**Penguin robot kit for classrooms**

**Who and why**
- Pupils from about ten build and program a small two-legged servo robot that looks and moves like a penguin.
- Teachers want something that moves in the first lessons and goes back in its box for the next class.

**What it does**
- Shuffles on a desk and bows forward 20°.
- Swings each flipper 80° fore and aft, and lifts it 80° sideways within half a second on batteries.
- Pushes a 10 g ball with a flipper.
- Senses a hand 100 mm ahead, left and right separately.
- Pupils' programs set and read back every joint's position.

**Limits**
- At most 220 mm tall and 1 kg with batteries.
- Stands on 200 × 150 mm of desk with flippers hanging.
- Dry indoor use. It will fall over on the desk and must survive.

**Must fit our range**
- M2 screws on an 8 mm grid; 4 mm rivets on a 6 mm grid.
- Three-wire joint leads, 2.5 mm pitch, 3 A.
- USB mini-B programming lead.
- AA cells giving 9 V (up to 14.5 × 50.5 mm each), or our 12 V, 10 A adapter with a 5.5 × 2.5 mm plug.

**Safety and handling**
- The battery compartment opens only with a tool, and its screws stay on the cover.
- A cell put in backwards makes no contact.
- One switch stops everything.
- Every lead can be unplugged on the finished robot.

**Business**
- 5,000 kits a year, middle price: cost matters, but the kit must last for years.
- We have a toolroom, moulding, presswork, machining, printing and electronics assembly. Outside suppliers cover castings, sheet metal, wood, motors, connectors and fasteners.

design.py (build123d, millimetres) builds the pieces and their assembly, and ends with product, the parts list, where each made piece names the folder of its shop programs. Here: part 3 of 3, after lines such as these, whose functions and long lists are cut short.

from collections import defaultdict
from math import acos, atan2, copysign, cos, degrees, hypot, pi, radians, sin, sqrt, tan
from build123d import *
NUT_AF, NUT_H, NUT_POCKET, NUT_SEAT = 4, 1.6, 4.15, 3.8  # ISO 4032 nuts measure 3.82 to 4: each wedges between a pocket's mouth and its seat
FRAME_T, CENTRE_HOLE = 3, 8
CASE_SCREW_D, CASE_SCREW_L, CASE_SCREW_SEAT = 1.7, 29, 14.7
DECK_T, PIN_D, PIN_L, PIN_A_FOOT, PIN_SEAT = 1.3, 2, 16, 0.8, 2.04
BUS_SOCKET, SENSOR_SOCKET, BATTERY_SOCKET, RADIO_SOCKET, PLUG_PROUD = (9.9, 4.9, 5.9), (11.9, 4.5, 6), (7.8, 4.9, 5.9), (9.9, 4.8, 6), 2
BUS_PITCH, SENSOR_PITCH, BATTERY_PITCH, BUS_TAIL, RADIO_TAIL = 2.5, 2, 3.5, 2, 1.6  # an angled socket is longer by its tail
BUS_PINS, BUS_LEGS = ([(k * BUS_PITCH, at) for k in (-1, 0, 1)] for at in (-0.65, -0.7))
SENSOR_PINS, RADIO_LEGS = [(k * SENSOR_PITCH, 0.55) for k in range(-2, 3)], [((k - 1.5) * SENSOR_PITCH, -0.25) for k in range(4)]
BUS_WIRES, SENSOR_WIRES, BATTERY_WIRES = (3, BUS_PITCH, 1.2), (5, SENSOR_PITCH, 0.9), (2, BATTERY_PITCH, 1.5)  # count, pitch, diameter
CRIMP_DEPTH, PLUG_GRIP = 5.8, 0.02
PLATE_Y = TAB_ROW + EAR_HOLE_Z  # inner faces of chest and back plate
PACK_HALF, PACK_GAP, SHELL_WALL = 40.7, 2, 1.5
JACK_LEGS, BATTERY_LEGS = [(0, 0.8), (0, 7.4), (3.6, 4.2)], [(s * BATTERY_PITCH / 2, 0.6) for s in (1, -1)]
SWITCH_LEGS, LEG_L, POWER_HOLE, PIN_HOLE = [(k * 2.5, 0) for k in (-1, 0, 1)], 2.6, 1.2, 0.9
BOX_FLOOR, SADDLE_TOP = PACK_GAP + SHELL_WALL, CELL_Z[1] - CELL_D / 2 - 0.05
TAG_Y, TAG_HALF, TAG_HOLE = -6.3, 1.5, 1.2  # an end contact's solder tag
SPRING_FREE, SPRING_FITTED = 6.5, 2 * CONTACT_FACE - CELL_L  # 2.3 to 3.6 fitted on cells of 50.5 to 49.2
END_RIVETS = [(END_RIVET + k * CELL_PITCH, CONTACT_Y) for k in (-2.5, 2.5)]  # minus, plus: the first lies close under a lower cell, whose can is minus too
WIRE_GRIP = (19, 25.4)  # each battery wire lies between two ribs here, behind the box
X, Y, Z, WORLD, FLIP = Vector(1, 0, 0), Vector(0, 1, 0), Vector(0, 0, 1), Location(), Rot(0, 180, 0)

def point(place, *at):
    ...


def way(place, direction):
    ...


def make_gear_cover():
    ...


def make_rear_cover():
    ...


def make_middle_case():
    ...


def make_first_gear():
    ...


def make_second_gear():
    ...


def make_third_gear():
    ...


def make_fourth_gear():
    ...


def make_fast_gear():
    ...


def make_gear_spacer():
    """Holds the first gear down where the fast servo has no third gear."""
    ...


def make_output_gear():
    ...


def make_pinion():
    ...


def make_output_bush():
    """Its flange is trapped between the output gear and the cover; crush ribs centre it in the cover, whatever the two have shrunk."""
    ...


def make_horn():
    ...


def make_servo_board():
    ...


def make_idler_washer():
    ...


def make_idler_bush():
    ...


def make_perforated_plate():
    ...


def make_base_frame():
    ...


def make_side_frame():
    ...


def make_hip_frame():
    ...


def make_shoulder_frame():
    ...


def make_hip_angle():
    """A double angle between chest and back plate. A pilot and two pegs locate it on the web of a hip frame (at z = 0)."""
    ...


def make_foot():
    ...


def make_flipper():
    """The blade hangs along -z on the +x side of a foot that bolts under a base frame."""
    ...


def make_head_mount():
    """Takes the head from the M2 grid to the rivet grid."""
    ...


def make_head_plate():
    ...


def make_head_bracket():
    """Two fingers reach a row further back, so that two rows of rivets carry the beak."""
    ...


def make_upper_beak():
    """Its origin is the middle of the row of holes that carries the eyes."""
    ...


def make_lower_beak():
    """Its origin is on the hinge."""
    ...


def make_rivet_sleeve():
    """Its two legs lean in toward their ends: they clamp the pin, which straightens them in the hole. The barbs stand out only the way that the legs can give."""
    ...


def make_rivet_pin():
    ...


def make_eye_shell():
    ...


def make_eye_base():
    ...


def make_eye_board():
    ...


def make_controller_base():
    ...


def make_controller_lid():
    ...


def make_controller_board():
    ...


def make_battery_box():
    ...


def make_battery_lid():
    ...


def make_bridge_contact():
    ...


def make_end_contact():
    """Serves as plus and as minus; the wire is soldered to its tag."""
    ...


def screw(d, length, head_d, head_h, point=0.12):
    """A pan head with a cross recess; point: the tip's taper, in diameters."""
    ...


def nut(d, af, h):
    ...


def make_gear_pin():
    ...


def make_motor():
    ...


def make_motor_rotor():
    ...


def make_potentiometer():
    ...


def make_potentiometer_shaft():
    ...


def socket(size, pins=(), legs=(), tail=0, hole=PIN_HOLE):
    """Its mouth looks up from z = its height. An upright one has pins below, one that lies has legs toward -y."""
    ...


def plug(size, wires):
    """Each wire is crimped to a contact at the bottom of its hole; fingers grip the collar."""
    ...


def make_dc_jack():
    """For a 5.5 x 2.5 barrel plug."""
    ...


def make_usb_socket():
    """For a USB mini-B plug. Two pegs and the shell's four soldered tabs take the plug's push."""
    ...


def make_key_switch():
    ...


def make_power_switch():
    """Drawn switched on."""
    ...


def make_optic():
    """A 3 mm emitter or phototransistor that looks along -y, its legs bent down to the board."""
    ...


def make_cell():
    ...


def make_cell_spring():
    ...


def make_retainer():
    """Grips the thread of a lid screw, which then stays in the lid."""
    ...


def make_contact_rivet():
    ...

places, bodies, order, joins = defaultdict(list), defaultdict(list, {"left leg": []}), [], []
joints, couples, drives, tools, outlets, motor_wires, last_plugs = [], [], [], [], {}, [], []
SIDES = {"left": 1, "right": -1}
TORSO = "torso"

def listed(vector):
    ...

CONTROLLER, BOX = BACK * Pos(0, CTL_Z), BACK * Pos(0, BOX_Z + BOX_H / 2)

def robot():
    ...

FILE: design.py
def lead(kind, start, route, end, lean=(0, 0, 0), twists=()):
    """Wires side by side, each to the same pin of both plugs. route: points on the torso, or (body, x, y, z); lean: the way they bend as they leave; twists: up to each point."""
    count, pitch, d = kind
    (first_body, first), (last_body, last) = outlets[start], outlets[end]
    stops = [(first_body, first.position), *((p[0], Vector(p[1:])) if len(p) == 4 else (TORSO, Vector(p)) for p in route), (last_body, last.position)]
    legs = [(b - a).normalized() for (_, a), (_, b) in zip(stops, stops[1:])]
    headings = [(way(first, Z) + lean).normalized(), *((a + b).normalized() for a, b in zip(legs, legs[1:])), -way(last, Z)]
    for near, far in ((0, 1), (-1, -2)):  # an arc leads out of each plug
        headings[far] = legs[near] * 2 * legs[near].dot(headings[near]) - headings[near]
    across = [way(first, X)]
    for heading, twist in zip(headings[1:-1], [*twists, *[0] * len(route)]):
        across.append((across[-1] - heading * across[-1].dot(heading)).normalized().rotate(Axis((0, 0, 0), heading), twist))
    across.append(way(last, X))
    spread = [pitch, (pitch + d) / 2, *[1.1 * d] * (len(route) - 2), (pitch + d) / 2, pitch]
    stops = [(first_body, point(first, 0, 0, -CRIMP_DEPTH)), *stops, (last_body, point(last, 0, 0, -CRIMP_DEPTH))]
    headings, across, spread = [way(first, Z), *headings, headings[-1]], [across[0], *across, across[-1]], [pitch, *spread, pitch]
    return [{"d": d, "finish": "black rubber",
             "through": [[body, listed(at + row * gap * (k - (count - 1) / 2)), listed(heading)] for (body, at), heading, row, gap in zip(stops, headings, across, spread)]} for k in range(count)]


def wiring():
    wires = list(motor_wires)
    for side, s in SIDES.items():
        sided = lambda *route: [(*p[:-3], s * p[-3], *p[-2:]) for p in route]
        feed = sided((f"{side} leg", 5.5, 5.5, 32), (2.8, 9, 43), (4, 16, 56), (14, 25, 63), (34, 31, 64), (44, 34, 79), (44, 34, 112), (46, 33, 130), (43, 30, 141))
        wires += lead(BUS_WIRES, f"{side} leg in", feed, f"{side} leg port", twists=[0] * 5 + [-s * 12] * 4)
        loop = sided((-3.2, -8, 57), (-3.8, -7.5, 43), (f"{side} leg", 3, -5.5, 32.5)) if s > 0 else sided((1.5, -1, 56), (-2.5, -1, 42), (f"{side} leg", 4, -4, 31.6))
        drop = sided((-2.3, s * 5.6, 140.8), (-1.8, s * 8.6, 130), (0, s * 7.5, 119), (1.6, s * 5, 108), (1.6, s * 2.6 - 2.2, 93), (1.4, -4.5, 78))  # with a half twist in the belly
        wires += lead(BUS_WIRES, f"{side} shoulder", drop + loop, f"{side} leg out", twists=[0, 0] + [45] * 4)
        slack = sided((43, 30.5, 154), (f"{side} shoulder", 52, 34, 140), (f"{side} shoulder", 55, 47, 116), (f"{side} shoulder", 56, 56, 92), (f"{side} arm", 63, 47, 82), (f"{side} arm", 69, 35, 97))
        wires += lead(BUS_WIRES, f"{side} arm port", slack, f"{side} arm")
    behind = [(41, 35, 160), (35, 44.5, 160.5), (25, 48, 161.7)]
    wires += lead(SENSOR_WIRES, "left eye", [(15, -3.6, 199.7), (24.5, 1, 194.8), (32, 7, 181), (40, 12, 168.5), (45.3, 21.5, 158), *behind], "left eye port", (0.2, 0.4, 0), [14] * 8)
    wires += lead(SENSOR_WIRES, "right eye", [(-12, -2.6, 195), (-12, 3.5, 186), (-13, 12.5, 181), (-15, 17.4, 173), (-22, 17.5, 163), (-30, 17.5, 161), (-39, 17.5, 161), (-44.5, 25, 160.5), *((-x, y, z) for x, y, z in behind)], "right eye port", Y * 1.6)
    gap = PLATE_Y + FRAME_T + PACK_GAP / 2
    for s, (across, _), (x, y) in zip((1, -1), BATTERY_LEGS, END_RIVETS):  # minus and plus, each round its contact's rivet to the solder tag
        pin, under = point(outlets["battery"][1], across, 0, 0), lambda x, y: point(BOX, x, y, PACK_GAP / 2)
        grip = [(under(-s * (WIRE_GRIP[0] + k), WIRE_GRIP[1]), X * s) for k in (-2.5, 2.5)]
        bow = [(under(x - 6.5 + s * 4.8, WIRE_GRIP[1]), X * s), (under(x - 6.5, y - 0.7), -Z), (point(BOX, x, y + TAG_Y, BOX_FLOOR - 0.3), (-1, 0.8, -0.2))]
        run = [(pin - Z * CRIMP_DEPTH, Z), (pin, Z), (pin + (1.5, -4.6, 4), (0.3, -1, -0.2)), (pin + (4, -10.4, -1.2), (0.3, -0.3, -1)), ((pin.X + 6, gap, 176), -Z), ((pin.X + 6, gap, 136), -Z), *grip, *bow]
        wires.append({"d": BATTERY_WIRES[2], "finish": "black rubber", "through": [[TORSO, listed(Vector(at)), listed(Vector(heading).normalized())] for at, heading in run]})
    return wires


robot()

if __name__ == "__main__":
    def copies(piece, shape):
        return [place * shape for place in places[piece]]

    nut_m2, optic = nut(2, NUT_AF, NUT_H), make_optic()
    m2 = {length: screw(2, length, 3.5, 1.3) for length in (5, 6, 8)}
    assembly = Compound(children=[
        *copies("Perforated plate", make_perforated_plate()),  # Perforated plate
        *copies("Foot", make_foot()),  # Foot
        *copies("Base frame", make_base_frame()),  # Base frame
        *copies("Side frame", make_side_frame()),  # Side frame
        *copies("Hip frame", make_hip_frame()),  # Hip frame
        *copies("Hip angle", make_hip_angle()),  # Hip angle
        *copies("Shoulder frame", make_shoulder_frame()),  # Shoulder frame

        *copies("Flipper", make_flipper()),  # Flipper
        *copies("Idler washer", make_idler_washer()),  # Idler washer
        *copies("Idler bush", make_idler_bush()),  # Idler bush
        *copies("Gear cover", make_gear_cover()),  # Gear cover
        *copies("Middle case", make_middle_case()),  # Middle case
        *copies("Rear cover", make_rear_cover()),  # Rear cover
        *copies("Pinion", make_pinion()),  # Pinion
        *copies("First gear", make_first_gear()),  # First gear
        *copies("Second gear", make_second_gear()),  # Second gear
        *copies("Third gear", make_third_gear()),  # Third gear
        *copies("Fourth gear", make_fourth_gear()),  # Fourth gear
        *copies("Fast gear", make_fast_gear()),  # Fast gear
        *copies("Gear spacer", make_gear_spacer()),  # Gear spacer
        *copies("Output gear", make_output_gear()),  # Output gear
        *copies("Output bush", make_output_bush()),  # Output bush
        *copies("Horn", make_horn()),  # Horn
        *copies("Servo board", make_servo_board()),  # Servo board
        *copies("Head mount", make_head_mount()),  # Head mount
        *copies("Head plate", make_head_plate()),  # Head plate
        *copies("Head bracket", make_head_bracket()),  # Head bracket
        *copies("Upper beak", make_upper_beak()),  # Upper beak
        *copies("Lower beak", make_lower_beak()),  # Lower beak
        *copies("Rivet sleeve", make_rivet_sleeve()),  # Rivet sleeve
        *copies("Rivet pin", make_rivet_pin()),  # Rivet pin
        *copies("Eye shell", make_eye_shell()),  # Eye shell
        *copies("Eye base", make_eye_base()),  # Eye base
        *copies("Eye board", make_eye_board()),  # Eye board
        *copies("Controller base", make_controller_base()),  # Controller base
        *copies("Controller lid", make_controller_lid()),  # Controller lid
        *copies("Controller board", make_controller_board()),  # Controller board
        *copies("Battery box", make_battery_box()),  # Battery box
        *copies("Battery lid", make_battery_lid()),  # Battery lid
        *copies("Bridge contact", make_bridge_contact()),  # Bridge contact
        *copies("End contact", make_end_contact()),  # End contact
        *copies("Motor", make_motor()),  # Motor
        *copies("Motor rotor", make_motor_rotor()),  # Motor rotor
        *copies("Potentiometer", make_potentiometer()),  # Potentiometer
        *copies("Potentiometer shaft", make_potentiometer_shaft()),  # Potentiometer shaft
        *copies("Gear pin", make_gear_pin()),  # Gear pin
        *copies("Bus socket", socket(BUS_SOCKET, BUS_PINS)),  # Bus socket
        *copies("Angled bus socket", socket(BUS_SOCKET, legs=BUS_LEGS, tail=BUS_TAIL)),  # Angled bus socket
        *copies("Bus plug", plug(BUS_SOCKET, BUS_WIRES)),  # Bus plug
        *copies("Sensor socket", socket(SENSOR_SOCKET, SENSOR_PINS)),  # Sensor socket
        *copies("Sensor plug", plug(SENSOR_SOCKET, SENSOR_WIRES)),  # Sensor plug
        *copies("Battery socket", socket(BATTERY_SOCKET, legs=BATTERY_LEGS, hole=POWER_HOLE)),  # Battery socket
        *copies("Battery plug", plug(BATTERY_SOCKET, BATTERY_WIRES)),  # Battery plug
        *copies("Radio socket", socket(RADIO_SOCKET, legs=RADIO_LEGS, tail=RADIO_TAIL)),  # Radio socket
        *copies("DC jack", make_dc_jack()),  # DC jack
        *copies("USB socket", make_usb_socket()),  # USB socket
        *copies("Key switch", make_key_switch()),  # Key switch
        *copies("Power switch", make_power_switch()),  # Power switch
        *copies("Infrared emitter", optic),  # Infrared emitter
        *copies("Phototransistor", optic),  # Phototransistor
        *copies("Cell", make_cell()),  # Cell
        *copies("Cell spring", make_cell_spring()),  # Cell spring
        *copies("Contact rivet", make_contact_rivet()),  # Contact rivet
        *copies("Nut M2", nut_m2),  # Nut M2
        *copies("Nut M3", nut(3, 5.5, 2.4)),  # Nut M3
        *copies("Screw M2x5", m2[5]),  # Screw M2x5
        *copies("Screw M2x6", m2[6]),  # Screw M2x6
        *copies("Screw M2x8", m2[8]),  # Screw M2x8
        *copies("Black screw M2x6", m2[6]),  # Black screw M2x6
        *copies("Idler screw", screw(3, 10, 5.6, 2.4)),  # Idler screw
        *copies("Horn screw", screw(2.6, 8, 4.9, 2.1, 0.8)),  # Horn screw
        *copies("Case screw", screw(CASE_SCREW_D, CASE_SCREW_L, 3, 1.2, 0.5)),  # Case screw
        *copies("Shell screw", screw(CASE_SCREW_D, 10, 3, 1.2, 0.5)),  # Shell screw
        *copies("Lid screw", m2[8]),  # Lid screw
        *copies("Retainer", make_retainer()),  # Retainer
    ])

    GREY, BLACK, YELLOW, WHITE = "#b9bec0 plastic", "#25272b plastic", "#fbc02d plastic", "#eeeae0 plastic"

    def made(material, finish, *names, **more):
        return {name: {"folder": name.lower().replace(" ", "_"), "material": material, "finish": finish, **more} for name in names}

    def bought(name, finish, material, grams, **more):
        return {"bought": name, "finish": finish, "material": material, "grams": grams, **more}

    def pan_screw(name, d, pitch, length, finish="nickel steel"):
        grams = round(0.0055 * d * d * (length + 1.8 * d), 2)
        return bought(name, finish, "steel", grams, threads=[{"male": True, "d": d, "pitch": pitch, "from": [0, 0, 0], "to": [0, 0, -length]}])

    MOTOR, POT = "brushed DC motor 16 mm, 13 across flats, 12 V 15000 rpm, stall 1.5 A 9 mNm, knurled shaft", "servo potentiometer 10k 300 deg endless"
    product = {
        "name": "Penguin biped of a classroom robot kit",
        "yearly": 5000,
        "pieces": {
            **made("ABS", GREY, "Perforated plate", "Foot", "Base frame", "Side frame", "Hip frame", "Hip angle", "Shoulder frame", "Flipper", "Head mount", "Head plate", "Head bracket",
                   "Controller base", "Controller lid", "Battery box", "Battery lid"),
            **made("ABS", YELLOW, "Upper beak", "Lower beak"),
            **made("ABS", "#1b1b1e plastic", "Eye shell", "Eye base"),
            **made("PBT-GF30", BLACK, "Gear cover", "Middle case", "Rear cover", "Horn"),
            **made("acetal (POM)", GREY, "Idler washer", "Idler bush", "Rivet pin"),
            **made("acetal (POM)", GREY, "Rivet sleeve", flexible=True),
            **made("acetal (POM)", WHITE, "Gear spacer", "Output bush"),
            **made("PA6-GF30", WHITE, "First gear", "Second gear", "Third gear", "Fast gear"),
            **made("PA6-GF30", BLACK, "Fourth gear", "Output gear"),
            **made("brass C360", "brass", "Pinion"),
            **made("FR4", "green", "Servo board", "Controller board"),
            **made("FR4", "black", "Eye board"),
            **made("phosphor bronze", "nickel", "Bridge contact", "End contact"),
            "Motor": bought(MOTOR, "zinc steel", "steel", 9),
            "Motor rotor": bought(MOTOR, "copper", "steel", 5),
            "Potentiometer": bought(POT, "black plastic", "PBT", 1.2),
            "Potentiometer shaft": bought(POT, "black plastic", "PBT", 0.3),
            "Gear pin": bought(f"hardened and ground dowel pin ISO 8734 {PIN_D}x{PIN_L}", "steel", "bearing steel 100Cr6", 0.39),
            "Bus socket": bought("Molex 5267 connector header, 3-pin 2.5 mm, 3 A", WHITE, "PA6", 0.3),
            "Angled bus socket": bought("Molex 5268 angled connector header, 3-pin 2.5 mm, 3 A", WHITE, "PA6", 0.3),
            "Bus plug": bought("Molex 5264 connector plug with crimp terminals, 3-pin 2.5 mm, 3 A", WHITE, "PA6", 0.3),
            "Sensor socket": bought("JST B5B-PH-K connector header, 5-pin 2 mm, 2 A", WHITE, "PA6", 0.3),
            "Sensor plug": bought("JST PHR-5 connector plug with crimp terminals, 5-pin 2 mm, 2 A", WHITE, "PA6", 0.3),
            "Battery socket": bought("angled connector header, 2-pin 3.5 mm, 10 A", WHITE, "PA6", 0.4),
            "Battery plug": bought("connector plug with crimp terminals, 2-pin 3.5 mm, 10 A", WHITE, "PA6", 0.4),
            "Radio socket": bought("JST S4B-PH-K angled connector header, 4-pin 2 mm, 2 A", WHITE, "PA6", 0.3),
            "DC jack": bought("high-current DC board jack 5.5 x 2.5, 12 V 10 A", "black plastic", "PBT", 1.2),
            "USB socket": bought("USB mini-B socket with four shell tabs and two pegs, Lumberg 2486 01", "nickel steel", "steel", 0.7),
            "Key switch": bought("tactile switch 6 x 6 with round cap, 12 V 50 mA", "dark grey plastic", "PA6", 0.5),
            "Power switch": bought("slide switch SS12D00, knob 8 long, 50 V 0.5 A", "black plastic", "PA6", 0.4),
            "Infrared emitter": bought("infrared LED 3 mm 940 nm, 50 mA 0.07 W", "clear", "epoxy", 0.1),
            "Phototransistor": bought("phototransistor 3 mm 940 nm", "#15151c plastic", "epoxy", 0.1),
            "Cell": {"bought": "CELL AA", "grams": 23.5},
            "Cell spring": bought(f"conical battery contact spring for AA, nickel-plated wire 0.45, 3 active coils, free length {SPRING_FREE}, 1.4 N/mm", "nickel steel", "spring steel", 0.1),
            "Contact rivet": {"bought": "RIVET 2x1.8", "material": "brass C260", "finish": "brass"},
            "Nut M2": {"bought": "ISO4032 M2"},
            "Nut M3": {"bought": "ISO4032 M3"},
            **{f"Screw M2x{n}": pan_screw(f"JIS B1111 pan head screw M2x{n} with locking patch", 2, 0.4, n) for n in m2},
            "Black screw M2x6": pan_screw("JIS B1111 pan head screw M2x6 with locking patch, black", 2, 0.4, 6, "blackened steel"),
            "Idler screw": pan_screw("pan head screw to ISO 7045, M3x10 with locking patch", 3, 0.5, 10),
            "Horn screw": {"bought": "TAPPING 2.6x8"},
            **{piece: pan_screw(f"pan head tapping screw {CASE_SCREW_D}x{n}", CASE_SCREW_D, -0.64, n) for piece, n in (("Case screw", CASE_SCREW_L), ("Shell screw", 10))},
            "Lid screw": pan_screw("JIS B1111 pan head screw M2x8", 2, 0.4, 8),
            "Retainer": bought("nylon retaining washer for M2 screws, 4 x 0.5", WHITE, "PA6", 0.01),
        },
        "bodies": dict(bodies),
        "joins": joins,
        "joints": sorted(joints, key=lambda j: [TORSO, "right leg", "left shoulder", "right shoulder", "left arm", "right arm", j["moves"]].index(j["moves"])),
        "couples": couples,
        "drives": drives,
        "tools": tools,
        # VBUS: six AA cells, 9 V, behind a 3 A resettable fuse (or a 12 V 10 A adapter at the jack), through a 10 A fuse and two MOSFETs back to back,
        # which switch it and bar a reversed supply; 0.4 A at rest, 8.8 A with all six servos stalled on 12 V. Each bus port has a resettable fuse that trips at 3 A.
        # +5V, 0.1 A, from the controller's regulator: bus driver, buzzer. +3V3, 0.08 A, from it in turn: processor, bus receiver, lamps, microphone and its amplifier, eyes.
        # Each motor: two wires from the four-MOSFET bridge on its servo's board, 1.4 A at stall; a shunt there and a thermistor by the can let the board shed a blocked load.
        # Each potentiometer: an analogue input there, on that board's own 5 V.
        # Three-wire leads, pin to pin (1 ground, 2 VBUS, 3 data; 3 A): controller to each hip servo and on to the shoulder above it, 2.9 A at most; controller to each arm servo.
        # Five-wire leads, pin to pin: a sensor port to each eye (1 pulse, 2 ground, 3 signal, 4 +3V3, 5 spare). The slide switch is the stop: it turns both MOSFETs off. There are no brakes.
        "cables": wiring(),
        "order": order,
        "show": [
            {"move": {"left hip": 22, "right hip": 22, "left shoulder": -35, "right shoulder": -35}, "seconds": 1.2},
            {"move": {"left hip": 0, "right hip": 0, "left shoulder": 0, "right shoulder": 0}, "seconds": 1},
            {"move": {"left arm": 70, "right arm": 70}, "seconds": 0.6},
            {"move": {"left arm": 15, "right arm": 15}, "seconds": 0.5},
            {"move": {"left arm": 70, "right arm": 70}, "seconds": 0.5},
            {"move": {"left arm": 10, "right arm": 10, "left shoulder": 70, "right shoulder": -50, "left hip": -8, "right hip": -8}, "seconds": 0.8},
            {"move": {"left shoulder": -50, "right shoulder": 70, "left hip": 8, "right hip": 8}, "seconds": 0.8},
            {"move": {"left arm": 0, "right arm": 0, "left shoulder": 0, "right shoulder": 0, "left hip": 0, "right hip": 0}, "seconds": 0.8},
        ],
        "spec": {"grams": 820, "volts": 9},
    }
